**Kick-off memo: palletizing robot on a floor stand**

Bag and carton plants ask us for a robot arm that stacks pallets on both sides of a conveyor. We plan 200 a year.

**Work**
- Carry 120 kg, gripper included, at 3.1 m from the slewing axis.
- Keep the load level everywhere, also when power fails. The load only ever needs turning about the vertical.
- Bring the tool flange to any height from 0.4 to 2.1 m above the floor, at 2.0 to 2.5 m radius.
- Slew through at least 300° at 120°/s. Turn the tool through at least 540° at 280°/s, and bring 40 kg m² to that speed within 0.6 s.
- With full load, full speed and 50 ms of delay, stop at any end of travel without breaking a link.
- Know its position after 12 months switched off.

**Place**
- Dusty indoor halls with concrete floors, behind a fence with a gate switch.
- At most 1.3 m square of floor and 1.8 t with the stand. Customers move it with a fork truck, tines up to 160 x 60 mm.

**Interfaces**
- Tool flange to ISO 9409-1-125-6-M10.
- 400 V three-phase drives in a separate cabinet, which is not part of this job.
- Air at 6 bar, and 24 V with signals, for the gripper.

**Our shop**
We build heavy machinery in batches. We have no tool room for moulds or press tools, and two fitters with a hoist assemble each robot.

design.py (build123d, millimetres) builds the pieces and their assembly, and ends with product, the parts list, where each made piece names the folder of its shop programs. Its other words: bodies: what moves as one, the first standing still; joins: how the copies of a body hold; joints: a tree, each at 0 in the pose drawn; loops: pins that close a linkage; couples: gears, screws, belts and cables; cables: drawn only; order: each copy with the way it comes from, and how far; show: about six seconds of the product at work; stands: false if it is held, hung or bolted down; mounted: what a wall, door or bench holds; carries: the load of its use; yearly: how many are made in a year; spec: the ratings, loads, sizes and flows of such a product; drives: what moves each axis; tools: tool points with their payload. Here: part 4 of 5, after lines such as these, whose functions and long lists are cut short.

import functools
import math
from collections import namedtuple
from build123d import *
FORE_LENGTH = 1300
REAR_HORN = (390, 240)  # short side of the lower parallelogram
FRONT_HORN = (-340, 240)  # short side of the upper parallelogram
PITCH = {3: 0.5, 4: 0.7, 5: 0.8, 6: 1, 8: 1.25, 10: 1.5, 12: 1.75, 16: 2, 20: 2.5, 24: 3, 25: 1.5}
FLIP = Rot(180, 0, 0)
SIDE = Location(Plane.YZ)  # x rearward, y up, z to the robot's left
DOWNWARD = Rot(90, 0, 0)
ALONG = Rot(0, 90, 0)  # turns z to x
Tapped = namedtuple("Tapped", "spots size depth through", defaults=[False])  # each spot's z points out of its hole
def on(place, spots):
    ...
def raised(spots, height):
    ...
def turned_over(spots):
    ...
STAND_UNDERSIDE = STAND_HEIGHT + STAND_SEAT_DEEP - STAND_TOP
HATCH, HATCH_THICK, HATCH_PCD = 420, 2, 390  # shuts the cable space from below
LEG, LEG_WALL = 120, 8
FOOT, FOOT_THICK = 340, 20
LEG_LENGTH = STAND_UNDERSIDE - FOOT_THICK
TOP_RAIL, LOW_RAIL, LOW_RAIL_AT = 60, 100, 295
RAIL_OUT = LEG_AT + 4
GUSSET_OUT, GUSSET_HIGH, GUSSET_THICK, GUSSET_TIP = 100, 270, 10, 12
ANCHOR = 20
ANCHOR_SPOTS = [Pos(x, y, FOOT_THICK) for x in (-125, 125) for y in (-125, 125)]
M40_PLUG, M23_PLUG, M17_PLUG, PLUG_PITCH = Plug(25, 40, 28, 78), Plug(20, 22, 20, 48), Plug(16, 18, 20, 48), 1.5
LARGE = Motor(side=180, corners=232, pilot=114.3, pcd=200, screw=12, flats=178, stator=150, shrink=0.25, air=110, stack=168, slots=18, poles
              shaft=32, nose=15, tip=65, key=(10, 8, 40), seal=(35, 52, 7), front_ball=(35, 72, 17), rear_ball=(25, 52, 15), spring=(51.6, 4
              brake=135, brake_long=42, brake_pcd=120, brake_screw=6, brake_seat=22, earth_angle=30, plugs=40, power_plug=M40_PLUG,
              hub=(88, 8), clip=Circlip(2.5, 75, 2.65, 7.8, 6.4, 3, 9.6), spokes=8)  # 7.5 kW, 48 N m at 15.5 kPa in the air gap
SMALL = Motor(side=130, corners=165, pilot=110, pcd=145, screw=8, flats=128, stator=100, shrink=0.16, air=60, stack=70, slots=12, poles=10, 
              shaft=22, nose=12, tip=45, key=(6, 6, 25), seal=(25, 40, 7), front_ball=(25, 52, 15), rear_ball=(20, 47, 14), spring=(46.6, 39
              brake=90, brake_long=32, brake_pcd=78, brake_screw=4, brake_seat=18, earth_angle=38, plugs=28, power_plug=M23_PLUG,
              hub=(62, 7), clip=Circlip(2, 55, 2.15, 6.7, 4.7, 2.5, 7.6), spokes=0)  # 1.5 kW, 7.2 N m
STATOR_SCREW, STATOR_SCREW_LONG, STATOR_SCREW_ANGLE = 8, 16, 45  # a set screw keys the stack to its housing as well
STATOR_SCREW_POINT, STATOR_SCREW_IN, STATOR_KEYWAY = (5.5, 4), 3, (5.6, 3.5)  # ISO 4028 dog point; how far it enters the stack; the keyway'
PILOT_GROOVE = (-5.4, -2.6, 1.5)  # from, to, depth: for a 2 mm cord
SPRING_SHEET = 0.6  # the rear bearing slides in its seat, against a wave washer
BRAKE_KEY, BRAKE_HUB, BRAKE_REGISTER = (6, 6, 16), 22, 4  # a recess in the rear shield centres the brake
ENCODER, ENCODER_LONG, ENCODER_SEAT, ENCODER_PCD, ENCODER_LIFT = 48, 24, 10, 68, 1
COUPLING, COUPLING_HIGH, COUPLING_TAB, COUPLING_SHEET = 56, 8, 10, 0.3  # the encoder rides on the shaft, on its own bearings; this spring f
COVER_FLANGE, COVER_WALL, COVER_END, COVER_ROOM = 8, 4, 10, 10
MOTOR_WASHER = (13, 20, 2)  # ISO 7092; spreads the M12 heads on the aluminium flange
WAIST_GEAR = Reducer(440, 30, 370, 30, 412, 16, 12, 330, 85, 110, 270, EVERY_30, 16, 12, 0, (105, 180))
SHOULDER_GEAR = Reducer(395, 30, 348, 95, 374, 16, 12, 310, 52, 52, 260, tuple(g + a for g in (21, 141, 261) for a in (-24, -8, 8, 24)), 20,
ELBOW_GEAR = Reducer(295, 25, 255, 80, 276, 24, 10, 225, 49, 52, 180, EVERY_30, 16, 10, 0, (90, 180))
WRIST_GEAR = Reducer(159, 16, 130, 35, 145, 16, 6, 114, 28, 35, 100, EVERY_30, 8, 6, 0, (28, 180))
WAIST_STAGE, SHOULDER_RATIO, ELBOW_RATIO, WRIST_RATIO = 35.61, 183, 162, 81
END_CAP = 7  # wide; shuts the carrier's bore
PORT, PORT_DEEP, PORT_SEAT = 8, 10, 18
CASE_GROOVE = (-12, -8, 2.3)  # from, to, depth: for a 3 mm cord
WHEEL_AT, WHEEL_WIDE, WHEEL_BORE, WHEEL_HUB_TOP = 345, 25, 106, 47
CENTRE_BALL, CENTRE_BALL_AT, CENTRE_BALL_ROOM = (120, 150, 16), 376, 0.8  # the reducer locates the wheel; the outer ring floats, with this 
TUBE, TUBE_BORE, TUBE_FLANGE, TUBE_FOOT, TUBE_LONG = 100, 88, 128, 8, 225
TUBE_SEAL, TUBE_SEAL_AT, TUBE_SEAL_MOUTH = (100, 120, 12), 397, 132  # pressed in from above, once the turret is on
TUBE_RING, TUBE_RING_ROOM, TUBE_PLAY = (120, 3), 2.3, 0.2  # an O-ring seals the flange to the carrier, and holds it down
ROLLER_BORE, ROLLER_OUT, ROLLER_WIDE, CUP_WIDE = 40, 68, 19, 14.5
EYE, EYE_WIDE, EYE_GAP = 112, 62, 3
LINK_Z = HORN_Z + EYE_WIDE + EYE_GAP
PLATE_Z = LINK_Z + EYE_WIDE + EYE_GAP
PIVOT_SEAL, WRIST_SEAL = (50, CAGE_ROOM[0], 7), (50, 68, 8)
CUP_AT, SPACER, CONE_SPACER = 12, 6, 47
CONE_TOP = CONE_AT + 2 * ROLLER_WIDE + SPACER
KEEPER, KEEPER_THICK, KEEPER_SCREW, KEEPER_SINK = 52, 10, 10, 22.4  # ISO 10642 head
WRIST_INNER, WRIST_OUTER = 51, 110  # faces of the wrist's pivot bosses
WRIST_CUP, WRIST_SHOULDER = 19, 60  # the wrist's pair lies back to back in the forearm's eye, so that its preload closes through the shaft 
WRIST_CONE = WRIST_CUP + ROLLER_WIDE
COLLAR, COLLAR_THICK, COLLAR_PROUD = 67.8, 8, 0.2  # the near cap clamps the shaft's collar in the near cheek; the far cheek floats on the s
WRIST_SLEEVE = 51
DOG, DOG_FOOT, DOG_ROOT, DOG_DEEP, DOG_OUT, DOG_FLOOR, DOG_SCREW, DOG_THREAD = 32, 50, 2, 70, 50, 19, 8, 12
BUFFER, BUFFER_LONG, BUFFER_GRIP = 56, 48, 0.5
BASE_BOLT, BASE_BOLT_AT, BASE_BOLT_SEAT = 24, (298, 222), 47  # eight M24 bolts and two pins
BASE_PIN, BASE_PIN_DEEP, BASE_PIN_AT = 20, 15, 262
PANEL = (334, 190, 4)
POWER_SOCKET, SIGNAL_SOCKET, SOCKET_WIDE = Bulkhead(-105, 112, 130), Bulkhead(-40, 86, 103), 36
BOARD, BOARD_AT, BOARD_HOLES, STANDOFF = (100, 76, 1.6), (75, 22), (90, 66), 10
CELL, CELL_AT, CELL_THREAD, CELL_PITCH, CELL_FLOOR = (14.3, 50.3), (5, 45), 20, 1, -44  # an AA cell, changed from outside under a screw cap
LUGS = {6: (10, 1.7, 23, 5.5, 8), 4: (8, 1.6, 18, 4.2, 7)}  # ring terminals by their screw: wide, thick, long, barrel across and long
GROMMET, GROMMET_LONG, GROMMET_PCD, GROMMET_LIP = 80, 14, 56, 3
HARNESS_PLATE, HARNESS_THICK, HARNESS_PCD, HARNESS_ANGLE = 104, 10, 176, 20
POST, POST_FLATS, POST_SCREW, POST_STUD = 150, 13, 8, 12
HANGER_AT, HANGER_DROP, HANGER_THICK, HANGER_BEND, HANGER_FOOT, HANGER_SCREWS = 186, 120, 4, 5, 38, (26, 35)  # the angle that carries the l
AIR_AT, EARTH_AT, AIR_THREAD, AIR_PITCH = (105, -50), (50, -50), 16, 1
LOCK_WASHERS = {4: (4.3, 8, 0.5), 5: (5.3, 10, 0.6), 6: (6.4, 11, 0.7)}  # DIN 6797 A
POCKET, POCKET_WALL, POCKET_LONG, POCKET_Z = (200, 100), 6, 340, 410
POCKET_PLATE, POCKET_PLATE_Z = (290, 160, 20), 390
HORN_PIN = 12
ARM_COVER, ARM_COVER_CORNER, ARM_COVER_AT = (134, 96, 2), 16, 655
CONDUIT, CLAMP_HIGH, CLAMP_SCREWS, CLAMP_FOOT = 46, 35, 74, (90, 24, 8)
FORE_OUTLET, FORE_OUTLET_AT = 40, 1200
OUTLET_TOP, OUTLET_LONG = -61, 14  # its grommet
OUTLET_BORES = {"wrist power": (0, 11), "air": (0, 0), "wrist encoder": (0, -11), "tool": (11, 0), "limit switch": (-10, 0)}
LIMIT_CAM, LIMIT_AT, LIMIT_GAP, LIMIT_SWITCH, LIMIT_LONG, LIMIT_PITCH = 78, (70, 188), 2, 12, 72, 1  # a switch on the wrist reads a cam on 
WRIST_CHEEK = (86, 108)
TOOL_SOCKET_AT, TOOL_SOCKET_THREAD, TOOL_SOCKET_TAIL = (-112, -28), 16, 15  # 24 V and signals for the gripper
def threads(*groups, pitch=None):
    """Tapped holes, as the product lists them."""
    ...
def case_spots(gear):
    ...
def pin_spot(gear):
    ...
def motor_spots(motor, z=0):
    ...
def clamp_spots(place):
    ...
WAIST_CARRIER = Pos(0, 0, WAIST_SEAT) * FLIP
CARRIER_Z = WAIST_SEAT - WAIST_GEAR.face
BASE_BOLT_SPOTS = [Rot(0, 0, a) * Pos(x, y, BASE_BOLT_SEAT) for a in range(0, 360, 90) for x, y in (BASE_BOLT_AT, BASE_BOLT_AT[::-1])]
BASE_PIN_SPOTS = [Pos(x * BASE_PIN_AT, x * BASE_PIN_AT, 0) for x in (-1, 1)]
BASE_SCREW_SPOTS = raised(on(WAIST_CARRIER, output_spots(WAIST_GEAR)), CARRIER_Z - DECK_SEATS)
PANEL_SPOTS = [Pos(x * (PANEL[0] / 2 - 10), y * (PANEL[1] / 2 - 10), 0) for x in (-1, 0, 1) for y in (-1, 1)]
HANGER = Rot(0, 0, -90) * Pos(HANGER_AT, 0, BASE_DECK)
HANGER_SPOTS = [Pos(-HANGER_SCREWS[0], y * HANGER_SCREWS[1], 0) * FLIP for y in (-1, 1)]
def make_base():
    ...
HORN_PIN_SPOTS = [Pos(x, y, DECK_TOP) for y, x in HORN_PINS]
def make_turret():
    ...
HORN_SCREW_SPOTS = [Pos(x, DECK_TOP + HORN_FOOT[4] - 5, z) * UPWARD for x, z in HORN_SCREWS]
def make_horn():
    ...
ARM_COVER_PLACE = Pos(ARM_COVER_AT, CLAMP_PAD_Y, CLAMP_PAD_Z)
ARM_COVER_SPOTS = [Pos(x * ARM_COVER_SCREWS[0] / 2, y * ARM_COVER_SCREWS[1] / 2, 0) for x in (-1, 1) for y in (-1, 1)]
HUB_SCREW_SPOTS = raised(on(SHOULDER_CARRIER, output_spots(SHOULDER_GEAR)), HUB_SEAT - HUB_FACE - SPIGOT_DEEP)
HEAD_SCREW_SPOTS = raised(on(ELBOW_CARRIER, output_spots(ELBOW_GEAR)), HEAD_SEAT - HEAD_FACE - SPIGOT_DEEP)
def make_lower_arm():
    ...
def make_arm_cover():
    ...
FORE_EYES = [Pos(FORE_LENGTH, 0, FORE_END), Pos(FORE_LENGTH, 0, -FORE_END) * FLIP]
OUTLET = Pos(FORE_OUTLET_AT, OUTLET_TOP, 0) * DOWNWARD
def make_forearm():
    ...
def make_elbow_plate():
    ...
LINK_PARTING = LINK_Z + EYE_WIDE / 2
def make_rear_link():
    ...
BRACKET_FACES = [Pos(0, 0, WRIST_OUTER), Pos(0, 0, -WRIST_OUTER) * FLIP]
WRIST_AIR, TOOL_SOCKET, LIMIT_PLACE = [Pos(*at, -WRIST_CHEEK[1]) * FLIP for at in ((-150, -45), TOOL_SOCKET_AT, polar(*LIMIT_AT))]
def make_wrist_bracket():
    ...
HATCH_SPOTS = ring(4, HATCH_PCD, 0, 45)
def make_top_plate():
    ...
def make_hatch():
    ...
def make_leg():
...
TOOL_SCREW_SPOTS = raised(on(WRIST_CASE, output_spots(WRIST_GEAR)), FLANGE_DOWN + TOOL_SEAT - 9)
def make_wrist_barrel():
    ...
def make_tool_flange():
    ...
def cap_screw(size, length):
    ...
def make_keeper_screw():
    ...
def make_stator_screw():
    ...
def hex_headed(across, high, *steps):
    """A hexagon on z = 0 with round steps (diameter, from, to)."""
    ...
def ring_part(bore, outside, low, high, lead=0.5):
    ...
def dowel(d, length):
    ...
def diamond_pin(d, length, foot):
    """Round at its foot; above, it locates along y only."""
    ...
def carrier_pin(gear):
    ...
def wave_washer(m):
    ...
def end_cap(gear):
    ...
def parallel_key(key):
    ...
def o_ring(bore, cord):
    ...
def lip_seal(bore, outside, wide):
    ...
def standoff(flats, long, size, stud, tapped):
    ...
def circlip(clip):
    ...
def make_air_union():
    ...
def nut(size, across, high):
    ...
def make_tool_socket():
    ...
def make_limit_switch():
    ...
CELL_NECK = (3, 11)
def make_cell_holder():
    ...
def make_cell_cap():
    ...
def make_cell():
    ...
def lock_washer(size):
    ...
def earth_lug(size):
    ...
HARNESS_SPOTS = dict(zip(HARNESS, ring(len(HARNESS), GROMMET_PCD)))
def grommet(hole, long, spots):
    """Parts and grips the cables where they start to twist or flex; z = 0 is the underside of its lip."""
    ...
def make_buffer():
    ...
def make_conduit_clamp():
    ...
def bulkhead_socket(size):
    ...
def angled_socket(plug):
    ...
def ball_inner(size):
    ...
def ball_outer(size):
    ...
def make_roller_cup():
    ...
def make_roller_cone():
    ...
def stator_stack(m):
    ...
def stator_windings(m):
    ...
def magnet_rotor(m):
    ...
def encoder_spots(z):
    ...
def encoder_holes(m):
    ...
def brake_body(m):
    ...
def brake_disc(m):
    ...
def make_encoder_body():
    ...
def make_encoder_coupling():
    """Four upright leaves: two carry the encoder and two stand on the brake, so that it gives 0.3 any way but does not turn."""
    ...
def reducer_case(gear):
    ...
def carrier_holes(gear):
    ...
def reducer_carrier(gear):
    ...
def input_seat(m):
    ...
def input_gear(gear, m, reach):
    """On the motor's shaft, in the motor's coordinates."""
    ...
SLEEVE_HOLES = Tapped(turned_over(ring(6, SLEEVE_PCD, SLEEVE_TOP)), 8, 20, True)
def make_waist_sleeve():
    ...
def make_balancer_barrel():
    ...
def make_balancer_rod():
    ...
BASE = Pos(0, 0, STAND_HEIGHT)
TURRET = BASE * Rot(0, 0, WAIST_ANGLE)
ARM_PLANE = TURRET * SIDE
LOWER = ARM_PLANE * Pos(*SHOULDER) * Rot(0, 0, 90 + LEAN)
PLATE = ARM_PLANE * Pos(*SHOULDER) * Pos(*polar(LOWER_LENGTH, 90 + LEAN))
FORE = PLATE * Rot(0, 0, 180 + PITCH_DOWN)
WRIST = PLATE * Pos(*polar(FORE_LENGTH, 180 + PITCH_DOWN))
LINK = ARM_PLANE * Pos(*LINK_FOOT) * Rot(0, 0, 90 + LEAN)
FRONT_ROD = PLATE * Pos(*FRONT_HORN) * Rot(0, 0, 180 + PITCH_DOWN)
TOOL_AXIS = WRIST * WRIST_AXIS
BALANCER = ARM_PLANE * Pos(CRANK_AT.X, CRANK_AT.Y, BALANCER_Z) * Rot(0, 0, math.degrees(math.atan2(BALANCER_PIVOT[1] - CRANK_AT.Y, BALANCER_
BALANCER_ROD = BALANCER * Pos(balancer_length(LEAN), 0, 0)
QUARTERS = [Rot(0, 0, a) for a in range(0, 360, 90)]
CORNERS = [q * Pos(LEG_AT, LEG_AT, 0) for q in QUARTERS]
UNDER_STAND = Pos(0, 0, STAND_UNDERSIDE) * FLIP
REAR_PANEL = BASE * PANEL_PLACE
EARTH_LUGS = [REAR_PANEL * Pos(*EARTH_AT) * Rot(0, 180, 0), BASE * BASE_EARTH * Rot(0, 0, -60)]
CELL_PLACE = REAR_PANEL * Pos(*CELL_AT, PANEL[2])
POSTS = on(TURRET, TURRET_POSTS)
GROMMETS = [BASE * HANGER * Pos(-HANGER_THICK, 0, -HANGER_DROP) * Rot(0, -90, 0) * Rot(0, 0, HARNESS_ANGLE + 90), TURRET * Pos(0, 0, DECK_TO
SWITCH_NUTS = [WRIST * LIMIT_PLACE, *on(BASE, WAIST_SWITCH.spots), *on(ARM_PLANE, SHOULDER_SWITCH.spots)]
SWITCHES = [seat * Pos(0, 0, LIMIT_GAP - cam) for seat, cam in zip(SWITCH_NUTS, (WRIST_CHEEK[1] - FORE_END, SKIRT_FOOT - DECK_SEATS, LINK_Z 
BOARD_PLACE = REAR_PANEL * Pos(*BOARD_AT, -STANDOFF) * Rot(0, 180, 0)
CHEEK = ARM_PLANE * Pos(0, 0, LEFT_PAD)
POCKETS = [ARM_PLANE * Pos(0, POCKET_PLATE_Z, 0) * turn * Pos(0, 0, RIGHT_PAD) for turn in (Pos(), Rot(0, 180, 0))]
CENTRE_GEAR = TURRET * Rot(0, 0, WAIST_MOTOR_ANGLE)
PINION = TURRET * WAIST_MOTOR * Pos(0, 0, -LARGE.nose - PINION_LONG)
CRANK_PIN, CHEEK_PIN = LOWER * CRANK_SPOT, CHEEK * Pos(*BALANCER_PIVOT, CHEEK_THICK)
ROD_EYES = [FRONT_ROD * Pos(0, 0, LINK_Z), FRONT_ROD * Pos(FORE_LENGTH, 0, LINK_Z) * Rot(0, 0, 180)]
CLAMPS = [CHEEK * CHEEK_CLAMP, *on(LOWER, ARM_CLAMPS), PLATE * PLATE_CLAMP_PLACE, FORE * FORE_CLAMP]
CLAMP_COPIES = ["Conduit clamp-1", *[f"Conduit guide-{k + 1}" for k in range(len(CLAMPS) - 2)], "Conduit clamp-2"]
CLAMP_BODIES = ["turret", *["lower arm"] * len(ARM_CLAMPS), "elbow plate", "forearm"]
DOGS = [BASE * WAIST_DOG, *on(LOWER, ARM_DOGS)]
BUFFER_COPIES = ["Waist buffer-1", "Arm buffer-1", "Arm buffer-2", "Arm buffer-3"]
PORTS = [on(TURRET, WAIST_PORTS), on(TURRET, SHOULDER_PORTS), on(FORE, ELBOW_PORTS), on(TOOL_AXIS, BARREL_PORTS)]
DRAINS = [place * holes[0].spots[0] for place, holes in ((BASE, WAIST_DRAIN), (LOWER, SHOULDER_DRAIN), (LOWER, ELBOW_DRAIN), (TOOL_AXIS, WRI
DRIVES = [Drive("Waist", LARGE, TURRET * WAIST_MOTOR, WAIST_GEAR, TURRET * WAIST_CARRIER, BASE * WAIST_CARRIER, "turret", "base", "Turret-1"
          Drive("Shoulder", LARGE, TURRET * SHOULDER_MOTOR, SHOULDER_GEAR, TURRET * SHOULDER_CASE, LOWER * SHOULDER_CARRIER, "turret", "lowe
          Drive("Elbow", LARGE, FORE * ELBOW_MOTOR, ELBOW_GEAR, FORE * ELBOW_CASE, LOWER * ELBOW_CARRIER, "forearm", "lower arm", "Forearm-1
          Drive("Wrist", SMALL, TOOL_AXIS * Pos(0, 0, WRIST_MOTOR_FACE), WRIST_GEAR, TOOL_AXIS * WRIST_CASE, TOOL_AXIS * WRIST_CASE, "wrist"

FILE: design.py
WAIST_DRIVE, SHOULDER_DRIVE, ELBOW_DRIVE, WRIST_DRIVE = DRIVES
LARGE_AT, SMALL_AT = [d.place for d in DRIVES[:3]], [WRIST_DRIVE.place]
ENCODERS = [d.place * Pos(0, 0, stations(d.motor).encoder) for d in DRIVES]
STATOR_SCREWS = [d.place * stator_screw_spot(d.motor, d.motor.stator / 2 - STATOR_SCREW_IN) for d in DRIVES]

Pivot = namedtuple("Pivot", "place pin_body pin_holder eye_body eye")  # place turns with the eye
PIVOTS = [Pivot(LINK * Pos(0, 0, LINK_Z), "turret", "Horn-1", "rear link", "Rear link-1"),
          Pivot(ROD_EYES[1], "wrist", "Wrist bracket-1", "front rod", "Rod bearing eye-1"),
          Pivot(PLATE * Pos(*REAR_HORN, PLATE_Z), "rear link", "Rear link-1", "elbow plate", "Elbow plate-1"),
          Pivot(PLATE * Pos(*FRONT_HORN, PLATE_Z), "front rod", "Rod pin eye-1", "elbow plate", "Elbow plate-1"),
          Pivot(PLATE * Pos(0, 0, PLATE_Z), "lower arm", "Lower arm-1", "elbow plate", "Elbow plate-1")]
WRIST_FACES = on(WRIST, BRACKET_FACES)

ROLLERS = [p.place * s for p in PIVOTS for s in (Pos(0, 0, CUP_AT + CUP_WIDE) * FLIP, Pos(0, 0, CUP_AT + CUP_WIDE + SPACER))] + raised(WRIST_FACES, WRIST_CUP - WRIST_OUTER)
KEEPERS = [p.place * s for p in PIVOTS for s in (Pos(0, 0, -EYE_GAP - EYE_WIDE) * FLIP, Pos(0, 0, CONE_TOP))] + [WRIST * FLIP * Pos(0, 0, WRIST_CONE + WRIST_SLEEVE), PINION * FLIP]
CAPS = [p.place * Pos(0, 0, EYE_WIDE) for p in PIVOTS] + [WRIST_FACES[0] * Pos(0, 0, COLLAR_PROUD), WRIST_FACES[1]]
WRIST_KEEPER = len(KEEPERS) - 1

# piece: (thread, length, where each one sits). All are class 12.9, and all but the earth screws are set with thread lock.
SCREWS = {
    "Hatch screw": (6, 12, on(UNDER_STAND, raised(HATCH_SPOTS, HATCH_THICK))),
    "Panel screw": (6, 16, on(REAR_PANEL, raised(PANEL_SPOTS, PANEL[2]))),
    "Socket screw": (4, 8, on(REAR_PANEL, raised(SOCKET_HOLES, 4))),
    "Board screw": (3, 6, on(BOARD_PLACE, raised(BOARD_SPOTS, BOARD[2]))),
    "Earth stud": (6, 16, [REAR_PANEL * Pos(*EARTH_AT, PANEL[2])]),
    "Earth screw": (6, 16, [EARTH_LUGS[1] * Pos(0, 0, LUGS[6][1] + LOCK_WASHERS[6][2])]),
    "Harness screw": (POST_SCREW, 20, on(BASE * HANGER, raised(HANGER_SPOTS, HANGER_THICK)) + raised(POSTS, POST + HARNESS_THICK)),
    "Waist case screw": (12, 50, on(WAIST_DRIVE.case, raised(case_spots(WAIST_GEAR), WAIST_GEAR.flange))),
    "Waist output screw": (16, 55, on(BASE, BASE_SCREW_SPOTS)),
    "Wheel screw": (8, 30, on(CENTRE_GEAR * Pos(0, 0, WHEEL_AT), WHEEL_SCREW_SPOTS)),
    "Shoulder case screw": (12, 50, on(SHOULDER_DRIVE.case, raised(case_spots(SHOULDER_GEAR), SHOULDER_GEAR.flange))),
    "Shoulder output screw": (20, 70, on(LOWER, HUB_SCREW_SPOTS)),
    "Elbow case screw": (10, 45, on(ELBOW_DRIVE.case, raised(case_spots(ELBOW_GEAR), ELBOW_GEAR.flange))),
    "Elbow output screw": (16, 55, on(LOWER, HEAD_SCREW_SPOTS)),
    "Wrist case screw": (6, 25, on(WRIST_DRIVE.case, raised(case_spots(WRIST_GEAR), WRIST_GEAR.flange))),
    "Wrist output screw": (8, 30, on(TOOL_AXIS, TOOL_SCREW_SPOTS)),
    "Barrel screw": (8, 30, on(TOOL_AXIS, BARREL_SCREW_SPOTS)),
    "Horn screw": (16, 45, on(ARM_PLANE, HORN_SCREW_SPOTS)),
    "Left pocket screw": (16, 60, on(POCKETS[0], POCKET_SPOTS)),
    "Right pocket screw": (16, 45, on(POCKETS[1], POCKET_SPOTS)),
    "Balancer pin screw": (6, 20, on(CRANK_PIN, BALANCER_PIN_SPOTS) + on(CHEEK_PIN, BALANCER_PIN_SPOTS)),
    "Link cap screw": (5, 16, [s for cap in CAPS[:4] for s in on(cap, CAP_SPOTS)]),
    "Hub cap screw": (5, 16, [s for cap in CAPS[4:] for s in on(cap, CAP_SPOTS)]),
    "Buffer screw": (DOG_SCREW, 100, raised(DOGS, DOG_FLOOR)),
    "Arm cover screw": (5, 10, on(LOWER * ARM_COVER_PLACE, raised(ARM_COVER_SPOTS, ARM_COVER[2]))),
    "Clamp screw": (6, 16, [s for clamp in CLAMPS for s in clamp_spots(clamp * Pos(0, 0, CLAMP_FOOT[2]))]),
    "Large input screw": (end_screw(LARGE), 35, turned_over(raised(LARGE_AT[1:], input_seat(LARGE)))),
    "Small input screw": (end_screw(SMALL), 25, turned_over(raised(SMALL_AT, input_seat(SMALL)))),
    "Encoder screw": (3, 6, [s for place in ENCODERS for s in on(place, encoder_spots(COUPLING_SHEET))]),
}
for size, m, places, lengths in (("Large", LARGE, LARGE_AT, (40, 25, 35, 55, 12)), ("Small", SMALL, SMALL_AT, (30, 20, 35, 40, 10))):
    for kind, thread, length, spots in zip(("motor", "front tie", "rear tie", "brake", "earth"), (m.screw, m.tie, m.tie, m.brake_screw, m.brake_screw), lengths, (
            motor_spots(m, m.front + MOTOR_WASHER[2] * (m is LARGE)), front_tie_spots(m), tie_spots(m.rear_ties, stations(m).cover + COVER_FLANGE + LOCK_WASHERS[m.tie][2]),
            brake_spots(m, stations(m).encoder), raised([lug_spot(m)], LUGS[m.brake_screw][1] + LOCK_WASHERS[m.brake_screw][2]))):
        SCREWS[f"{size} {kind} screw"] = (thread, length, [s for place in places for s in on(place, spots)])


def each(places, piece, shift=0):
    return [place * Pos(0, 0, shift) * piece for place in places]


def screws(name):
    size, length, spots = SCREWS[name]
    return each(spots, cap_screw(size, length))


def pin_place(d):
    return d.carrier * pin_spot(d.gear) * Rot(0, 0, d.gear.pin_angle) * Pos(0, 0, -1.5 * d.gear.pin)


def end_cap_place(d):
    return d.carrier * Pos(0, 0, d.gear.face - 0.5)


def pilot_ring(m):
    return o_ring(round(m.pilot - 2 * PILOT_GROOVE[2] - 0.3), 2)


def case_ring(gear):
    return o_ring(gear.body - 5, 3)


if __name__ == "__main__":
    large, small = stations(LARGE), stations(SMALL)
    pilot_groove, case_groove = sum(PILOT_GROOVE[:2]) / 2, sum(CASE_GROOVE[:2]) / 2
    cap, port_plug = make_pivot_cap(), hex_headed(10, 5, (PORT, -7, 1))
    assembly = Compound(children=[
        *each([Pos(0, 0, STAND_UNDERSIDE)], make_top_plate()),  # Top plate
        *each(CORNERS, make_leg(), FOOT_THICK + LEG_LENGTH / 2),  # Leg
        *each([q * Pos(0, RAIL_OUT, STAND_UNDERSIDE - TOP_RAIL / 2) * SIDE for q in QUARTERS], make_top_rail()),  # Top rail
        *each([q * Pos(0, RAIL_OUT, LOW_RAIL_AT) * SIDE for q in QUARTERS], make_low_rail()),  # Low rail
        *each(CORNERS, make_foot_plate()),  # Foot plate
        *each([c * q * Pos(LEG / 2, 0, FOOT_THICK) * DOWNWARD for c in CORNERS for q in QUARTERS[:2]], make_gusset(), -GUSSET_THICK / 2),  # Gusset
        *each([c * s * Pos(0, 0, 3) for c in CORNERS for s in ANCHOR_SPOTS], hex_headed(30, 18, (ANCHOR, -3 - FOOT_THICK, 32), (37, -3, 0.4))),  # Floor anchor
        UNDER_STAND * make_hatch(),  # Hatch-1
        *screws("Hatch screw"),  # Hatch screw
        BASE * BASE_PIN_SPOTS[0] * Pos(0, 0, -BASE_PIN_DEEP) * dowel(BASE_PIN, 2 * BASE_PIN),  # Base pin-1
        BASE * BASE_PIN_SPOTS[1] * Pos(0, 0, -BASE_PIN_DEEP) * Rot(0, 0, 45) * diamond_pin(BASE_PIN, 2 * BASE_PIN, BASE_PIN_DEEP),  # Base diamond pin-1
        BASE * make_base(),  # Base-1
        *each(on(BASE, BASE_BOLT_SPOTS), ring_part(25, 44, 0, 4, 0)),  # Base washer
        *each(on(BASE, BASE_BOLT_SPOTS), hex_headed(36, 15, (BASE_BOLT, -75, 1)), 4),  # Base bolt
        DOGS[0] * make_buffer(),  # Waist buffer-1
        REAR_PANEL * make_connector_panel(),  # Connector panel-1
        *screws("Panel screw"),  # Panel screw
        REAR_PANEL * SOCKET_PLACES[0] * bulkhead_socket(POWER_SOCKET),  # Power socket-1
        REAR_PANEL * SOCKET_PLACES[1] * bulkhead_socket(SIGNAL_SOCKET),  # Signal socket-1
        *screws("Socket screw"),  # Socket screw
        *screws("Earth stud"),  # Earth stud
        *each(EARTH_LUGS, earth_lug(6)),  # Earth lug
        *each(EARTH_LUGS, lock_washer(6), LUGS[6][1]),  # Earth lock washer
        EARTH_LUGS[0] * Pos(0, 0, LUGS[6][1] + LOCK_WASHERS[6][2]) * nut(6, 10, 5.2),  # Earth nut-1
        *screws("Earth screw"),  # Earth screw
        *each(POSTS, standoff(POST_FLATS, POST, POST_SCREW, POST_STUD, 14)),  # Harness post
        GROMMETS[1] * Pos(0, 0, -HARNESS_THICK) * make_harness_plate(),  # Harness plate-1
        BASE * HANGER * make_harness_hanger(),  # Harness hanger-1
        *screws("Harness screw"),  # Harness screw
        *each(GROMMETS, grommet(GROMMET, GROMMET_LONG, HARNESS_SPOTS)),  # Cable clamp grommet
        CELL_PLACE * make_cell_holder(),  # Cell holder-1
        CELL_PLACE * Pos(0, 0, CELL_FLOOR) * make_cell(),  # Cell-1
        CELL_PLACE * make_cell_cap(),  # Cell cap-1
        *each(on(BOARD_PLACE, BOARD_SPOTS), standoff(5.5, STANDOFF, 3, PANEL[2], 7), -STANDOFF),  # Standoff
        BOARD_PLACE * make_encoder_board(),  # Encoder board-1
        *screws("Board screw"),  # Board screw
        *each([REAR_PANEL * Pos(*AIR_AT, PANEL[2]), WRIST * WRIST_AIR], make_air_union()),  # Air union
        BASE * Pos(0, 0, CARRIER_Z - TUBE_FOOT) * make_cable_tube(),  # Cable tube-1
        BASE * Pos(0, 0, CARRIER_Z - TUBE_RING_ROOM / 2) * o_ring(*TUBE_RING),  # Tube ring-1

        WAIST_DRIVE.case * reducer_case(WAIST_GEAR),  # Waist reducer case-1
        WAIST_DRIVE.carrier * reducer_carrier(WAIST_GEAR),  # Waist reducer carrier-1
        CENTRE_GEAR * WAIST_CARRIER * make_waist_sleeve(),  # Waist reducer input-1
        WAIST_DRIVE.case * Pos(0, 0, case_groove) * case_ring(WAIST_GEAR),  # Waist case ring-1
        pin_place(WAIST_DRIVE) * carrier_pin(WAIST_GEAR),  # Waist dowel-1
        *screws("Waist case screw"),  # Waist case screw
        *screws("Waist output screw"),  # Waist output screw
        CENTRE_GEAR * Pos(0, 0, WHEEL_AT) * make_centre_wheel(),  # Centre wheel-1
        *screws("Wheel screw"),  # Wheel screw
        TURRET * Pos(0, 0, CENTRE_BALL_AT) * ball_inner(CENTRE_BALL),  # Centre bearing inner-1
        TURRET * Pos(0, 0, CENTRE_BALL_AT) * ball_outer(CENTRE_BALL),  # Centre bearing outer-1
        TURRET * Pos(0, 0, TUBE_SEAL_AT + TUBE_SEAL[2]) * FLIP * lip_seal(*TUBE_SEAL),  # Tube seal-1
        PINION * make_waist_pinion(),  # Waist pinion-1
        TURRET * make_turret(),  # Turret-1
        ARM_PLANE * make_horn(),  # Horn-1
        TURRET * HORN_PIN_SPOTS[0] * Pos(0, 0, -1.5 * HORN_PIN) * dowel(HORN_PIN, 3 * HORN_PIN),  # Horn dowel-1
        TURRET * HORN_PIN_SPOTS[1] * Pos(0, 0, -1.5 * HORN_PIN) * diamond_pin(HORN_PIN, 3 * HORN_PIN, 1.5 * HORN_PIN),  # Horn diamond pin-1
        *screws("Horn screw"),  # Horn screw
        CHEEK * make_cheek(),  # Cheek-1
        *each(POCKETS, make_pocket_plate()),  # Pocket plate
        *each([p * Pos(0, POCKET_Z - POCKET_PLATE_Z, POCKET_PLATE[2] + POCKET[0] / 2) * ALONG for p in POCKETS], make_fork_pocket()),  # Fork pocket
        *screws("Left pocket screw"),  # Left pocket screw
        *screws("Right pocket screw"),  # Right pocket screw

        SHOULDER_DRIVE.case * reducer_case(SHOULDER_GEAR),  # Shoulder reducer case-1
        SHOULDER_DRIVE.carrier * reducer_carrier(SHOULDER_GEAR),  # Shoulder reducer carrier-1
        SHOULDER_DRIVE.place * input_gear(SHOULDER_GEAR, LARGE, 150),  # Shoulder reducer input-1
        SHOULDER_DRIVE.case * Pos(0, 0, case_groove) * case_ring(SHOULDER_GEAR),  # Shoulder case ring-1
        pin_place(SHOULDER_DRIVE) * carrier_pin(SHOULDER_GEAR),  # Shoulder dowel-1
        end_cap_place(SHOULDER_DRIVE) * end_cap(SHOULDER_GEAR),  # Shoulder end cap-1
        *screws("Shoulder case screw"),  # Shoulder case screw
        *screws("Shoulder output screw"),  # Shoulder output screw
        LOWER * make_lower_arm(),  # Lower arm-1
        LOWER * ARM_COVER_PLACE * make_arm_cover(),  # Arm cover-1
        *screws("Arm cover screw"),  # Arm cover screw
        BALANCER * make_balancer_barrel(),  # Balancer barrel-1
        BALANCER_ROD * make_balancer_rod(),  # Balancer rod-1
        CRANK_PIN * make_crank_pin(),  # Crank pin-1
        CHEEK_PIN * make_cheek_pin(),  # Cheek pin-1
        *screws("Balancer pin screw"),  # Balancer pin screw

        ELBOW_DRIVE.case * reducer_case(ELBOW_GEAR),  # Elbow reducer case-1
        ELBOW_DRIVE.carrier * reducer_carrier(ELBOW_GEAR),  # Elbow reducer carrier-1
        ELBOW_DRIVE.place * input_gear(ELBOW_GEAR, LARGE, 135),  # Elbow reducer input-1
        ELBOW_DRIVE.case * Pos(0, 0, case_groove) * case_ring(ELBOW_GEAR),  # Elbow case ring-1
        pin_place(ELBOW_DRIVE) * carrier_pin(ELBOW_GEAR),  # Elbow dowel-1
        end_cap_place(ELBOW_DRIVE) * end_cap(ELBOW_GEAR),  # Elbow end cap-1
        *screws("Elbow case screw"),  # Elbow case screw
        *screws("Elbow output screw"),  # Elbow output screw
        FORE * make_forearm(),  # Forearm-1
        FORE * OUTLET * grommet(FORE_OUTLET, OUTLET_LONG, OUTLET_BORES),  # Outlet grommet-1
        *each(DOGS[1:], make_buffer()),  # Arm buffer
        *each(DOGS, make_stop_dog()),  # Stop dog
        *screws("Buffer screw"),  # Buffer screw

        PLATE * make_elbow_plate(),  # Elbow plate-1
        LINK * make_rear_link(),  # Rear link-1
        FRONT_ROD * Pos(FORE_LENGTH / 2, 0, LINK_PARTING) * ALONG * make_rod_tube(),  # Rod tube-1
        ROD_EYES[0] * make_rod_pin_eye(),  # Rod pin eye-1
        ROD_EYES[1] * make_rod_bearing_eye(),  # Rod bearing eye-1
        *each([p.place for p in PIVOTS], make_pivot_pin()),  # Pivot pin
        *each([p.place for p in PIVOTS], lip_seal(*PIVOT_SEAL)),  # Pivot seal
        *each([p.place for p in PIVOTS], make_bearing_spacer(), CUP_AT + CUP_WIDE),  # Bearing spacer
        *each([p.place for p in PIVOTS], make_cone_spacer(), CUP_AT + CUP_WIDE),  # Cone spacer
        *each(ROLLERS, make_roller_cup()),  # Roller cup
        *each(ROLLERS, make_roller_cone()),  # Roller cone
        *each(KEEPERS, make_keeper()),  # Keeper
        *each(KEEPERS, make_keeper_screw(), KEEPER_THICK),  # Keeper screw
        *each(CAPS[:4], cap),  # Link cap
        *each(CAPS[4:], cap),  # Hub cap
        *screws("Link cap screw"),  # Link cap screw
        *screws("Hub cap screw"),  # Hub cap screw

        WRIST * make_wrist_bracket(),  # Wrist bracket-1
        WRIST * make_wrist_shaft(),  # Wrist shaft-1
        WRIST * make_wrist_spacer(),  # Wrist spacer-1
        WRIST * FLIP * Pos(0, 0, WRIST_CONE) * make_wrist_sleeve(),  # Wrist sleeve-1
        *each(turned_over(on(FORE, FORE_EYES)), lip_seal(*WRIST_SEAL)),  # Wrist seal
        WRIST * TOOL_SOCKET * make_tool_socket(),  # Tool socket-1
        *each(SWITCHES, make_limit_switch()),  # Limit switch
        *each(SWITCH_NUTS, nut(LIMIT_SWITCH, 17, 4)),  # Limit switch nut
        TOOL_AXIS * make_wrist_barrel(),  # Wrist barrel-1
        *screws("Barrel screw"),  # Barrel screw
        WRIST_DRIVE.case * reducer_case(WRIST_GEAR),  # Wrist reducer case-1
        WRIST_DRIVE.carrier * reducer_carrier(WRIST_GEAR),  # Wrist reducer carrier-1
        WRIST_DRIVE.place * input_gear(WRIST_GEAR, SMALL, 80),  # Wrist reducer input-1
        WRIST_DRIVE.case * Pos(0, 0, case_groove) * case_ring(WRIST_GEAR),  # Wrist case ring-1
        pin_place(WRIST_DRIVE) * carrier_pin(WRIST_GEAR),  # Wrist dowel-1
        end_cap_place(WRIST_DRIVE) * end_cap(WRIST_GEAR),  # Wrist end cap-1
        *screws("Wrist case screw"),  # Wrist case screw
        *screws("Wrist output screw"),  # Wrist output screw
        TOOL_AXIS * make_tool_flange(),  # Tool flange-1

        *each(LARGE_AT, make_large_front_shield()),  # Large front shield
        *each(LARGE_AT, make_large_motor_housing()),  # Large motor housing
        *each(LARGE_AT, make_large_rear_shield()),  # Large rear shield
        *each(LARGE_AT, make_large_motor_cover()),  # Large motor cover
        *each(LARGE_AT, make_large_motor_shaft()),  # Large motor shaft
        *each(LARGE_AT, stator_stack(LARGE)),  # Large stator
        *each(LARGE_AT, stator_windings(LARGE)),  # Large windings
        *each(LARGE_AT, magnet_rotor(LARGE)),  # Large rotor
        *each(LARGE_AT, ball_inner(LARGE.front_ball), large.front_ball),  # Large front bearing inner
        *each(LARGE_AT, ball_outer(LARGE.front_ball), large.front_ball),  # Large front bearing outer
        *each(LARGE_AT, circlip(LARGE.clip), clip_groove(LARGE)[1] - LARGE.clip.thick),  # Large circlip
        *each(LARGE_AT, ball_inner(LARGE.rear_ball), large.rear_ball),  # Large rear bearing inner
        *each(LARGE_AT, ball_outer(LARGE.rear_ball), large.rear_ball),  # Large rear bearing outer
        *each(LARGE_AT, wave_washer(LARGE), large.rear_ball + LARGE.rear_ball[2]),  # Large wave washer
        *each(turned_over(LARGE_AT), lip_seal(*LARGE.seal)),  # Large shaft seal
        *each(LARGE_AT, pilot_ring(LARGE), pilot_groove),  # Large pilot ring
        *each(LARGE_AT, brake_body(LARGE)),  # Large brake
        *each(LARGE_AT, brake_disc(LARGE)),  # Large brake disc
        *each([p * key_places(LARGE)[0] for p in LARGE_AT], parallel_key(LARGE.key)),  # Large drive key
        *each([p * lug_spot(LARGE) for p in LARGE_AT], earth_lug(LARGE.brake_screw)),  # Large earth lug
        *each([p * lug_spot(LARGE) for p in LARGE_AT], lock_washer(LARGE.brake_screw), LUGS[LARGE.brake_screw][1]),  # Large earth lock washer
        *screws("Large earth screw"),  # Large earth screw
        *screws("Large front tie screw"),  # Large front tie screw
        *each(SCREWS["Large rear tie screw"][2], lock_washer(LARGE.tie), -LOCK_WASHERS[LARGE.tie][2]),  # Large cover lock washer
        *screws("Large rear tie screw"),  # Large rear tie screw
        *screws("Large brake screw"),  # Large brake screw
        *each(SCREWS["Large motor screw"][2], ring_part(*MOTOR_WASHER[:2], -MOTOR_WASHER[2], 0, 0)),  # Motor washer
        *screws("Large motor screw"),  # Large motor screw
        *screws("Large input screw"),  # Large input screw

        *each(SMALL_AT, make_small_front_shield()),  # Small front shield
        *each(SMALL_AT, make_small_motor_housing()),  # Small motor housing
        *each(SMALL_AT, make_small_rear_shield()),  # Small rear shield
        *each(SMALL_AT, make_small_motor_cover()),  # Small motor cover
        *each(SMALL_AT, make_small_motor_shaft()),  # Small motor shaft
        *each(SMALL_AT, stator_stack(SMALL)),  # Small stator
        *each(SMALL_AT, stator_windings(SMALL)),  # Small windings
        *each(SMALL_AT, magnet_rotor(SMALL)),  # Small rotor
        *each(SMALL_AT, ball_inner(SMALL.front_ball), small.front_ball),  # Small front bearing inner
        *each(SMALL_AT, ball_outer(SMALL.front_ball), small.front_ball),  # Small front bearing outer
        *each(SMALL_AT, circlip(SMALL.clip), clip_groove(SMALL)[1] - SMALL.clip.thick),  # Small circlip
        *each(SMALL_AT, ball_inner(SMALL.rear_ball), small.rear_ball),  # Small rear bearing inner
        *each(SMALL_AT, ball_outer(SMALL.rear_ball), small.rear_ball),  # Small rear bearing outer
        *each(SMALL_AT, wave_washer(SMALL), small.rear_ball + SMALL.rear_ball[2]),  # Small wave washer
        *each(turned_over(SMALL_AT), lip_seal(*SMALL.seal)),  # Small shaft seal
        *each(SMALL_AT, pilot_ring(SMALL), pilot_groove),  # Small pilot ring
        *each(SMALL_AT, brake_body(SMALL)),  # Small brake
        *each(SMALL_AT, brake_disc(SMALL)),  # Small brake disc
        *each([p * key_places(SMALL)[0] for p in SMALL_AT], parallel_key(SMALL.key)),  # Small drive key
        *each([p * lug_spot(SMALL) for p in SMALL_AT], earth_lug(SMALL.brake_screw)),  # Small earth lug
        *each([p * lug_spot(SMALL) for p in SMALL_AT], lock_washer(SMALL.brake_screw), LUGS[SMALL.brake_screw][1]),  # Small earth lock washer
        *screws("Small earth screw"),  # Small earth screw
        *screws("Small front tie screw"),  # Small front tie screw
        *each(SCREWS["Small rear tie screw"][2], lock_washer(SMALL.tie), -LOCK_WASHERS[SMALL.tie][2]),  # Small cover lock washer
        *screws("Small rear tie screw"),  # Small rear tie screw
        *screws("Small brake screw"),  # Small brake screw
        *screws("Small motor screw"),  # Small motor screw
        *screws("Small input screw"),  # Small input screw

        *each([d.place * key_places(d.motor)[1] for d in DRIVES], parallel_key(BRAKE_KEY)),  # Brake key
        *each(STATOR_SCREWS, make_stator_screw()),  # Stator screw
        *each(ENCODERS, make_encoder_body(), ENCODER_LIFT),  # Encoder
        *each(ENCODERS, ring_part(ENCODER_SEAT, 16, 0, ENCODER_LONG - 6.1), ENCODER_LIFT),  # Encoder hub
        *each(ENCODERS, make_encoder_coupling()),  # Encoder coupling
        *screws("Encoder screw"),  # Encoder screw
        *each([p * plug_spots(LARGE)[0] for p in LARGE_AT], angled_socket(LARGE.power_plug)),  # Motor power plug
        *each([p * plug_spots(SMALL)[0] for p in SMALL_AT], angled_socket(SMALL.power_plug)),  # Wrist power plug
        *each([d.place * plug_spots(d.motor)[1] for d in DRIVES], angled_socket(M17_PLUG)),  # Motor signal plug
        *each([pair[0] for pair in PORTS], hex_headed(9, 4, (PORT, -7, 1), (4.5, 3, 9), (6.5, 8, 13))),  # Grease nipple
        *each([pair[1] for pair in PORTS], port_plug),  # Bleed plug
        *each(DRAINS, port_plug),  # Drain plug
        *each([CLAMPS[0], CLAMPS[-1]], make_conduit_clamp()),  # Conduit clamp
        *each(CLAMPS[1:-1], make_conduit_clamp()),  # Conduit guide
        *screws("Clamp screw"),  # Clamp screw
    ])


# ================================================================ the product
ORANGE, GREY, BLACK = "#f58a0c paint", "#62666c paint", "black paint"
IRON, CAST_ALLOY, ALLOY, MILD, TOUGH, CASE = "ductile iron", "aluminium A356", "aluminium 6061-T6", "mild steel S235", "alloy steel 42CrMo4", "case-hardening steel 16MnCr5"
pieces, bodies, joins = {}, {"base": []}, []


def made(name, material, finish, folder=None):
    pieces[name] = {"folder": folder or name.lower().replace(" ", "_"), "material": material, "finish": finish}


def bought(name, sold_as, finish=None, material=None, grams=None, threads=None):
    pieces[name] = {k: v for k, v in dict(bought=sold_as, finish=finish, material=material, grams=grams, threads=threads).items() if v}


def stud(d, length, pitch=None):
    return [{"male": True, "d": d, "pitch": pitch or PITCH[d], "from": [0, 0, 0], "to": [0, 0, -length]}]


def copies(name, count=None, group=0):
    """The group-th set of so many copies; all of a screw's, if no count is given."""
    count = count or len(SCREWS[name][2])
    return [f"{name}-{group * count + k + 1}" for k in range(count)]


def one(*names, number=1):
    return [f"{name}-{number}" for name in names]


def carry(body, *groups):
    bodies.setdefault(body, []).extend(copy for group in groups for copy in group)


def point(place, at=(0, 0, 0)):
    return [round(v, 3) for v in (place * Pos(*at)).position]


def heading(place, way=(0, 0, 1)):
    return [round(v, 6) for v in ((place * Pos(*way)).position - place.position).normalized()]


def put(names, place=None, travel=0, way=(0, 0, 1)):
    return {"put": names, "from": heading(place, way), "travel": travel} if place else {"put": names}


def drive_in(name, count=None, group=0):
    size, length, spots = SCREWS[name]
    return put(copies(name, count, group), spots[group * (count or 0)], length + 10)


def aside(name, *steps):
    return {"group": name, "steps": list(steps)}


# ---------------------------------------------------------------- pieces
for name in ("Top plate", "Hatch", "Leg", "Top rail", "Low rail", "Foot plate", "Gusset"):
    made(name, MILD, GREY)
for name in ("Base", "Turret", "Horn", "Lower arm", "Rear link"):
    made(name, IRON, ORANGE)
for name in ("Forearm", "Elbow plate", "Wrist bracket"):  # the foundry quenches and ages these to T6
    made(name, CAST_ALLOY, ORANGE)
for name in ("Cheek", "Rod tube", "Rod pin eye", "Rod bearing eye"):
    made(name, MILD, ORANGE)
for name in ("Connector panel", "Harness plate", "Harness hanger", "Pocket plate", "Fork pocket"):
    made(name, MILD, BLACK)

for name in ("Pivot pin", "Wrist shaft", "Wrist sleeve", "Large motor shaft", "Small motor shaft"):
    made(name, TOUGH, "ground steel")
for name in ("Crank pin", "Cheek pin"):
    made(name, TOUGH, ORANGE)
for name in ("Keeper", "Tool flange"):
    made(name, "steel C45", "blackened steel")
for name in ("Bearing spacer", "Cone spacer", "Wrist spacer", "Cable tube"):
    made(name, "steel C45", "steel")
for name in ("Centre wheel", "Waist pinion"):
    made(name, CASE, "steel")
made("Stop dog", TOUGH, "blackened steel")
made("Wrist barrel", ALLOY, ORANGE)
made("Link cap", ALLOY, BLACK, "pivot_cap")
made("Hub cap", ALLOY, ORANGE, "pivot_cap")
made("Arm cover", MILD, "dark grey paint")
made("Encoder board", "FR4", "green")

for name, (size, length, _) in SCREWS.items():
    painted = name in ("Shoulder output screw", "Elbow output screw", "Hub cap screw", "Barrel screw", "Balancer pin screw", "Horn screw")  # touched up with their links
    bought(name, f"ISO4762 M{size}x{length}", ORANGE if painted else "blackened steel")
bought("Keeper screw", f"ISO10642 M{KEEPER_SCREW}x30", "blackened steel")
bought("Stator screw", f"socket set screw with dog point ISO 4028, M{STATOR_SCREW} x {STATOR_SCREW_LONG}, with thread lock", "blackened steel", "steel", 4,
       [{"male": True, "d": STATOR_SCREW, "pitch": PITCH[STATOR_SCREW], "from": [0, 0, STATOR_SCREW_LONG], "to": [0, 0, STATOR_SCREW_POINT[1]]}])
bought("Base bolt", f"ISO4017 M{BASE_BOLT}x75", "yellow zinc steel")
bought("Base washer", f"ISO7089 M{BASE_BOLT}")
bought("Motor washer", "hardened washer {} x {} x {}, small series, 300 HV".format(*MOTOR_WASHER), "blackened steel", "steel", 2.8)
bought("Base pin", f"ISO2338 {BASE_PIN}x{2 * BASE_PIN}")
bought("Horn dowel", f"ISO2338 {HORN_PIN}x{3 * HORN_PIN}")
bought("Base diamond pin", f"diamond locating pin {BASE_PIN} x {2 * BASE_PIN}, hardened", "ground steel", "steel", 85)
bought("Horn diamond pin", f"diamond locating pin {HORN_PIN} x {3 * HORN_PIN}, hardened", "ground steel", "steel", 28)
bought("Floor anchor", "chemical anchor M20 with nut and washer", "zinc steel", "steel", 210)
for name, finish in (("Waist buffer", "black rubber"), ("Arm buffer", "#e6d21e plastic")):
    bought(name, f"polyurethane rubber buffer sleeve {BUFFER} x {DOG - BUFFER_GRIP} x {BUFFER_LONG}, 90 Shore A", finish, "polyurethane rubber", 95)
bought("Power socket", "heavy-duty bulkhead power inlet size 24, keyed, 400 V, 10 x 70 A and 8 x 16 A contacts with two earth terminals", "dark grey paint", "aluminium", 420)
bought("Signal socket", "heavy-duty bulkhead connector size 16, keyed, 40 signal contacts", "dark grey paint", "aluminium", 240)
bought("Earth lug", "bare ring terminal 6 mm2, M6", "tin", "copper, tinned", 2.1)
bought("Earth lock washer", "toothed lock washer DIN 6797 A M6", "zinc steel", "steel", 0.3)
bought("Earth nut", "ISO4032 M6")
bought("Cable clamp grommet", f"slit multi-cable grommet for an {GROMMET} hole, with strain relief, nbr", "black rubber", "rubber", 100)
bought("Harness post", f"hexagon standoff M{POST_SCREW} x {POST} + {POST_STUD}, male and female", "zinc steel", "steel", 138, stud(POST_SCREW, POST_STUD) + threads(Tapped([Pos(0, 0, POST)], POST_SCREW, 14)))
cell_neck = {"d": CELL_THREAD, "pitch": CELL_PITCH, "from": [0, 0, CELL_NECK[0]], "to": [0, 0, CELL_NECK[1]]}
for name, grams, own in (("Cell holder", 12, stud(CELL_THREAD, 8, CELL_PITCH) + [{"male": True, **cell_neck}]), ("Cell cap", 4, [{"male": False, **cell_neck}])):
    bought(name, "sealed panel-mount battery holder for one AA cell, with screw cap", "black plastic", "PA6-GF30", grams, own)
bought("Cell", "primary lithium thionyl chloride cell LS14500, size AA, 3.6 V 2.6 Ah", "white plastic", "steel", 17)
bought("Tool socket", "M12 A-coded panel socket, 8 poles, 30 V 2 A, front mounting M16 x 1.5", "nickel", "brass", 22, stud(TOOL_SOCKET_THREAD, TOOL_SOCKET_TAIL, PLUG_PITCH))
bought("Limit switch", "inductive safety proximity switch M12 x 1, 4 mm on all metals, 24 V 20 mA, two outputs", "nickel", "brass", 35,
       [{"male": True, "d": LIMIT_SWITCH, "pitch": LIMIT_PITCH, "from": [0, 0, 0], "to": [0, 0, LIMIT_LONG]}])
bought("Limit switch nut", "thin lock nut M12 x 1", "nickel", "brass", 5, [{"male": False, "d": LIMIT_SWITCH, "pitch": LIMIT_PITCH, "from": [0, 0, 0], "to": [0, 0, 4]}])
bought("Outlet grommet", f"slit five-cable grommet for a {FORE_OUTLET} hole, with strain relief, nbr", "black rubber", "rubber", 26)
bought("Tube ring", "ORING {}x{}".format(*TUBE_RING), "black rubber")
bought("Standoff", f"hexagon standoff M3 x {STANDOFF} + {PANEL[2]}, male and female", "brass", "brass", 2, stud(3, PANEL[2]) + threads(Tapped([Pos(0, 0, STANDOFF)], 3, 7)))
bought("Air union", "push-in bulkhead union M16 x 1 for 8 mm tube, 10 bar", "nickel", "brass", 50, stud(AIR_THREAD, WRIST_CHEEK[1] - WRIST_CHEEK[0] + 4, AIR_PITCH))
bought("Grease nipple", "grease nipple DIN 71412 A M8", "zinc steel", "steel", 5, stud(PORT, 7))
for name in ("Bleed plug", "Drain plug"):
    bought(name, "grease outlet plug M8, with thread seal", "zinc steel", "steel", 6, stud(PORT, 7))
for name, insert in (("Conduit clamp", "gripping"), ("Conduit guide", "sliding")):  # the conduit is held at its ends, and shares its slack between the joints
    bought(name, f"hinged conduit holder with {insert} insert, for {CONDUIT} mm corrugated conduit", "aluminium", "aluminium", 110)
bought("Roller cup", "taper roller bearing 32008, 40 x 68 x 19", "ground steel", "bearing steel 100Cr6", 89)
bought("Roller cone", "taper roller bearing 32008, 40 x 68 x 19", "ground steel", "bearing steel 100Cr6", 181)
for name, size in (("Pivot seal", PIVOT_SEAL), ("Wrist seal", WRIST_SEAL), ("Tube seal", TUBE_SEAL), ("Large shaft seal", LARGE.seal), ("Small shaft seal", SMALL.seal)):
    bought(name, "rotary shaft seal {} x {} x {}, type A, nbr".format(*size), "black rubber", "rubber", round(size[1] * size[2] / 20))
for part, grams in (("inner", 220), ("outer", 380)):
    bought(f"Centre bearing {part}", "deep groove ball bearing 61824, 120 x 150 x 16", "ground steel", "bearing steel 100Cr6", grams)
for part, finish, grams in (("barrel", BLACK, 8500), ("rod", "black nitrided steel", 3200)):
    bought(f"Balancer {part}", "nitrogen gas spring balancer 20 kN, stroke 146, with bushed eyes and filling valve", finish, "steel", grams)
for name, *looks in (("Encoder", "black plastic", "aluminium", 70), ("Encoder hub", "steel", "aluminium", 15), ("Encoder coupling", "steel", "stainless spring steel 301", 5)):
    bought(name, "absolute multiturn encoder 23 bit, 5 V 0.1 A, hollow shaft 10, with its own bearings and flexible coupling", *looks)
pieces["Encoder coupling"]["flexible"] = True
bought("Motor power plug", "angled M40 motor connector with keyed plug, 630 V 70 A, brake pair and earth", "nickel", "zinc", 480, stud(M40_PLUG.thread, COVER_END, PLUG_PITCH))
bought("Wrist power plug", "angled M23 motor connector with keyed plug, 630 V 30 A, brake pair and earth", "nickel", "zinc", 150, stud(M23_PLUG.thread, COVER_END, PLUG_PITCH))
bought("Motor signal plug", "angled M17 signal connector with keyed plug, 12 poles", "nickel", "zinc", 80, stud(M17_PLUG.thread, COVER_END, PLUG_PITCH))
bought("Brake key", "parallel key DIN 6885 A {} x {} x {}".format(*BRAKE_KEY), "steel", "steel C45", 4)

for size, m, rating, holding, numbers, grams in (("Large", LARGE, "7.5 kW, 48 N m, 119 N m peak, 3200 rpm at most, 400 V 25 A", "60 N m, 24 V 28 W", ("6207", "6205"), (9900, 670, 4600, 3300, 420)),
                                                 ("Small", SMALL, "1.5 kW, 7.2 N m, 21 N m peak, 4000 rpm at most, 400 V 4.5 A", "12 N m, 24 V 14 W", ("6205", "6204"), (2400, 450, 950, 1050, 160))):
    made(f"{size} front shield", ALLOY, BLACK)
    made(f"{size} motor housing", "aluminium 6063-T6", BLACK)
    made(f"{size} rear shield", ALLOY, BLACK)
    made(f"{size} motor cover", CAST_ALLOY, BLACK)
    pieces[f"{size} motor cover"]["threads"] = threads(*plug_holes(m), pitch=PLUG_PITCH)
    frameless = f"frameless servo motor {m.stator} x {m.stack}, {rating}, with PTC thermal protector"
    bought(f"{size} stator", frameless, "steel", "laminated silicon steel", grams[0])
    bought(f"{size} windings", frameless, "copper", "copper, potted", grams[1])
    bought(f"{size} rotor", frameless, "nickel", "steel with neodymium magnets", grams[2])
    bought(f"{size} brake", f"spring-applied servo brake {holding}", "zinc steel", MILD, grams[3], threads(encoder_holes(m)))
    bought(f"{size} brake disc", f"spring-applied servo brake {holding}", "dark grey steel", "steel hub with linings", grams[4])
    for end, number, ball in zip(("front", "rear"), numbers, (m.front_ball, m.rear_ball)):
        for part, share in (("inner", 0.3), ("outer", 0.7)):
            bought(f"{size} {end} bearing {part}", "deep groove ball bearing {}-2Z, {} x {} x {}".format(number, *ball), "ground steel", "bearing steel 100Cr6", round(share * ball[1] ** 2 * ball[2] / 310))
    bought(f"{size} wave washer", f"wave spring washer for bearing {numbers[1]}, {m.spring[0]} x {m.spring[1]} x {SPRING_SHEET}, {100 if m is LARGE else 90} N", "steel", "spring steel", 2.6)
    pieces[f"{size} wave washer"]["flexible"] = True
    bought(f"{size} circlip", f"bore circlip DIN 472 {m.front_ball[1]} x {m.clip.thick}, groove {m.clip.groove} x {m.clip.groove_wide}", "blackened steel", "spring steel", 20 if m is LARGE else 8)
    bought(f"{size} cover lock washer", f"toothed lock washer DIN 6797 A M{m.tie}", "zinc steel", "steel", 0.3 if m is LARGE else 0.2)  # bites through the paint, and so earths the cover
    bought(f"{size} earth lug", f"bare ring terminal M{m.brake_screw}", "tin", "copper, tinned", 2.1 if m is LARGE else 1.2)
    bought(f"{size} earth lock washer", f"toothed lock washer DIN 6797 A M{m.brake_screw}", "zinc steel", "steel", 0.3 if m is LARGE else 0.1)
    bought(f"{size} pilot ring", f"ORING {round(m.pilot - 2 * PILOT_GROOVE[2] - 0.3)}x2", "black rubber")
    bought(f"{size} drive key", "parallel key DIN 6885 A {} x {} x {}".format(*m.key), "steel", "steel C45", round(math.prod(m.key) / 135))

REDUCERS = (("hollow cycloidal reducer size 320C, 3136 N m", WAIST_STAGE, (31000, 48500, 3500)), ("cycloidal reducer size 700N, 7000 N m", SHOULDER_RATIO, (33000, 69000, 1400)),
            ("cycloidal reducer size 380N, 3724 N m", ELBOW_RATIO, (14000, 30000, 1200)), ("cycloidal reducer size 42N, 412 N m", WRIST_RATIO, (2300, 4000, 300)))
for d, (sold_as, ratio, grams) in zip(DRIVES, REDUCERS):
    sold_as = f"{sold_as}, ratio {ratio}"
    bought(f"{d.name} reducer case", sold_as, "dark grey steel", "alloy steel", grams[0])
    bought(f"{d.name} reducer carrier", sold_as, "ground steel", "alloy steel", grams[1], threads(carrier_holes(d.gear)))
    bought(f"{d.name} reducer input", sold_as, "ground steel", "alloy steel", grams[2], threads(SLEEVE_HOLES) if d is WAIST_DRIVE else None)
    bought(f"{d.name} case ring", f"ORING {d.gear.body - 5}x3", "black rubber")
    bought(f"{d.name} dowel", f"diamond locating pin {d.gear.pin} x {3 * d.gear.pin}, hardened", "ground steel", "steel", round(d.gear.pin ** 3 / 62))
    if d is not WAIST_DRIVE:
        bought(f"{d.name} end cap", f"end cover seal {d.gear.bore} x {END_CAP}, nbr", "black rubber", "rubber", round(d.gear.bore / 3))
        carry(d.output, one(f"{d.name} end cap"))
        joins.append([*one(f"{d.name} end cap", f"{d.name} reducer carrier"), "press"])

# ---------------------------------------------------------------- bodies and joins
carry("turret", one("Turret", "Horn", "Cheek", "Cheek pin", "Centre bearing outer", "Tube seal", "Horn dowel", "Horn diamond pin"), copies("Horn screw"), copies("Pocket plate", 2), copies("Fork pocket", 2),
      copies("Left pocket screw"), copies("Right pocket screw"), copies("Balancer pin screw", 2, 1), one("Harness plate"), one("Cable clamp grommet", number=2),
      one("Limit switch", "Limit switch nut", number=3), copies("Harness post", 2), copies("Harness screw", 2, 1))
carry("centre gear", one("Centre wheel", "Waist reducer input", "Centre bearing inner"), copies("Wheel screw"))
carry("waist rotor", one("Waist pinion"), one("Keeper", "Keeper screw", number=len(KEEPERS)))
carry("lower arm", one("Lower arm", "Crank pin", "Arm cover"), copies("Arm cover screw"), copies("Balancer pin screw", 2), BUFFER_COPIES[1:], copies("Stop dog", len(DOGS))[1:], copies("Buffer screw")[1:])
carry("forearm", one("Forearm", "Outlet grommet"), copies("Wrist seal", 2), copies("Roller cup", 2, 5))
carry("elbow plate", one("Elbow plate"))
carry("rear link", one("Rear link"))
carry("front rod", one("Rod tube", "Rod pin eye", "Rod bearing eye"))
carry("wrist", one("Wrist bracket", "Wrist barrel", "Wrist shaft", "Wrist spacer", "Wrist sleeve", "Tool socket", "Limit switch", "Limit switch nut"), one("Keeper", "Keeper screw", number=WRIST_KEEPER),
      copies("Barrel screw"), copies("Roller cone", 2, 5), ["Hub cap-2", "Hub cap-3", "Air union-2"], copies("Hub cap screw")[4:])
carry("flange", one("Tool flange"))
carry("balancer barrel", one("Balancer barrel"))
carry("balancer rod", one("Balancer rod"))
for k, body_name in enumerate(CLAMP_BODIES):
    carry(body_name, [CLAMP_COPIES[k]], copies("Clamp screw", 2, k))

for k in range(4):  # MAG fillet welds
    leg, following = f"Leg-{k + 1}", f"Leg-{(k + 1) % 4 + 1}"
    joins += [[leg, other, "weld"] for other in ("Top plate-1", f"Foot plate-{k + 1}")] + [[f"Top rail-{k + 1}", "Top plate-1", "weld"]]
    joins += [[f"{rail}-{k + 1}", end, "weld"] for rail in ("Top rail", "Low rail") for end in (leg, following)]
    joins += [[gusset, other, "weld"] for gusset in copies("Gusset", 2, k) for other in (leg, f"Foot plate-{k + 1}")]
joins += [[f"Fork pocket-{k}", f"Pocket plate-{k}", "weld"] for k in (1, 2)] + [["Rod tube-1", eye, "weld"] for eye in one("Rod pin eye", "Rod bearing eye")]
joins += [[f"{name}-{first + k}", "Forearm-1", "press"] for k in (0, 1) for name, first in (("Wrist seal", 1), ("Roller cup", 11))]
joins += [[sleeve, dog, "press"] for sleeve, dog in zip(BUFFER_COPIES, copies("Stop dog", len(DOGS)))]
GROMMET_HOLDERS = one("Harness hanger", "Harness plate")
joins += [[*pair, "press"] for pair in zip(copies("Cable clamp grommet", 2), GROMMET_HOLDERS)]
joins += [[*one(a, b), "press"] for a, b in (("Tube seal", "Turret"), ("Centre bearing inner", "Centre wheel"),
                                               ("Base pin", "Top plate"), ("Base diamond pin", "Top plate"), ("Horn dowel", "Turret"), ("Horn diamond pin", "Turret"), ("Outlet grommet", "Forearm"))]

motor_groups = []
for n, d in enumerate(DRIVES):
    size, k = ("Large", n) if d.motor is LARGE else ("Small", 0)
    own = lambda *names: one(*[f"{size} {name}" for name in names], number=k + 1)
    shared = lambda *names: one(*names, number=n + 1)
    sockets = (shared("Motor power plug") if d.motor is LARGE else one("Wrist power plug")) + shared("Motor signal plug")
    carry(d.holder, own("front shield", "motor housing", "rear shield", "motor cover", "stator", "windings", "front bearing outer", "rear bearing outer", "shaft seal", "pilot ring", "brake", "earth lug", "wave washer", "circlip"),
          own("earth lock washer", "earth screw"), sockets, shared("Stator screw", "Encoder", "Encoder coupling", "Grease nipple", "Bleed plug"),
          copies("Encoder screw", 2, n), copies(f"{size} brake screw", 3, k), copies(f"{size} cover lock washer", 4, k),
          *[copies(f"{size} {kind} screw", 4, k) for kind in ("front tie", "rear tie", "motor")], one(f"{d.name} reducer case", f"{d.name} case ring"), copies(f"{d.name} case screw"))
    carry(d.holder, copies("Motor washer", 4, k) * (d.motor is LARGE))
    carry(f"{d.name.lower()} rotor", own("motor shaft", "rotor", "front bearing inner", "rear bearing inner", "brake disc", "drive key"), shared("Brake key", "Encoder hub"),
          [] if d is WAIST_DRIVE else one(f"{d.name} reducer input") + copies(f"{size} input screw", 1, max(k - 1, 0)))
    carry(d.output, one(f"{d.name} reducer carrier", f"{d.name} dowel"), copies(f"{d.name} output screw"), shared("Drain plug"))
    joins += [[*own("stator", "motor housing"), "press"], [*own("circlip", "front shield"), "snap"], [*one(f"{d.name} dowel", f"{d.name} reducer carrier"), "press"]]
    joins += [[copy, *own("motor shaft"), "press"] for copy in own("front bearing inner", "rear bearing inner", "drive key") + shared("Brake key")]
    joins += [[copy, *own("motor shaft"), "glue"] for copy in own("rotor", "brake disc") + shared("Encoder hub")]  # retaining compound
    joins += [[*own(a, b), "press"] for a, b in (("shaft seal", "front shield"), ("front bearing outer", "front shield"))]
    far, back = stations(d.motor).top + 100, (0, 0, -1)
    motor_groups.append(aside(
        f"{d.name.lower()} motor", put(own("motor housing")), put(own("stator", "windings", "rotor"), d.place, far), put(shared("Stator screw"), STATOR_SCREWS[n], 30), put(own("motor shaft"), d.place, far, back),
        aside(f"{d.name.lower()} front shield", put(own("front shield")), put(own("front bearing inner", "front bearing outer"), d.place, 50), put(own("circlip"), d.place, 30)),
        put([f"@{d.name.lower()} front shield"], d.place, 120, back), drive_in(f"{size} front tie screw", 4, k),
        put(own("shaft seal"), d.place, 90, back), put(own("pilot ring"), d.place, 90, back), put(own("rear bearing inner", "rear bearing outer"), d.place, 120),
        put(own("wave washer"), d.place, 120), put(own("rear shield"), d.place, 120),
        put(own("earth lug"), d.place, 60), put(own("earth lock washer"), d.place, 60), drive_in(f"{size} earth screw", 1, k),
        put(shared("Brake key"), d.place, 120, (1, 0, 0)), put(own("brake", "brake disc"), d.place, 90), drive_in(f"{size} brake screw", 3, k),
        put(shared("Encoder", "Encoder hub", "Encoder coupling"), d.place, 40), drive_in("Encoder screw", 2, n), put(own("motor cover"), d.place, 110),
        put(copies(f"{size} cover lock washer", 4, k), d.place, 110), drive_in(f"{size} rear tie screw", 4, k),
        put(sockets, d.place, 30), put(own("drive key"), d.place, 120, (1, 0, 0))))

PIVOT_CAPS = copies("Link cap", 4) + copies("Hub cap", 3)
CAP_SCREWS = [("Link cap screw", 4, k) for k in range(4)] + [("Hub cap screw", 4, k) for k in range(3)]
for k, p in enumerate(PIVOTS):
    pin = f"Pivot pin-{k + 1}"
    carry(p.pin_body, [pin, f"Cone spacer-{k + 1}"], *[copies(name, 2, k) for name in ("Roller cone", "Keeper", "Keeper screw")])
    carry(p.eye_body, one("Pivot seal", "Bearing spacer", number=k + 1), [PIVOT_CAPS[k]], copies("Roller cup", 2, k), copies(*CAP_SCREWS[k]))
    joins += [[pin, p.pin_holder, "press"], [f"Pivot seal-{k + 1}", p.eye, "press"]]
    joins += [[cone, pin, "press"] for cone in copies("Roller cone", 2, k)] + [[cup, p.eye, "press"] for cup in copies("Roller cup", 2, k)]
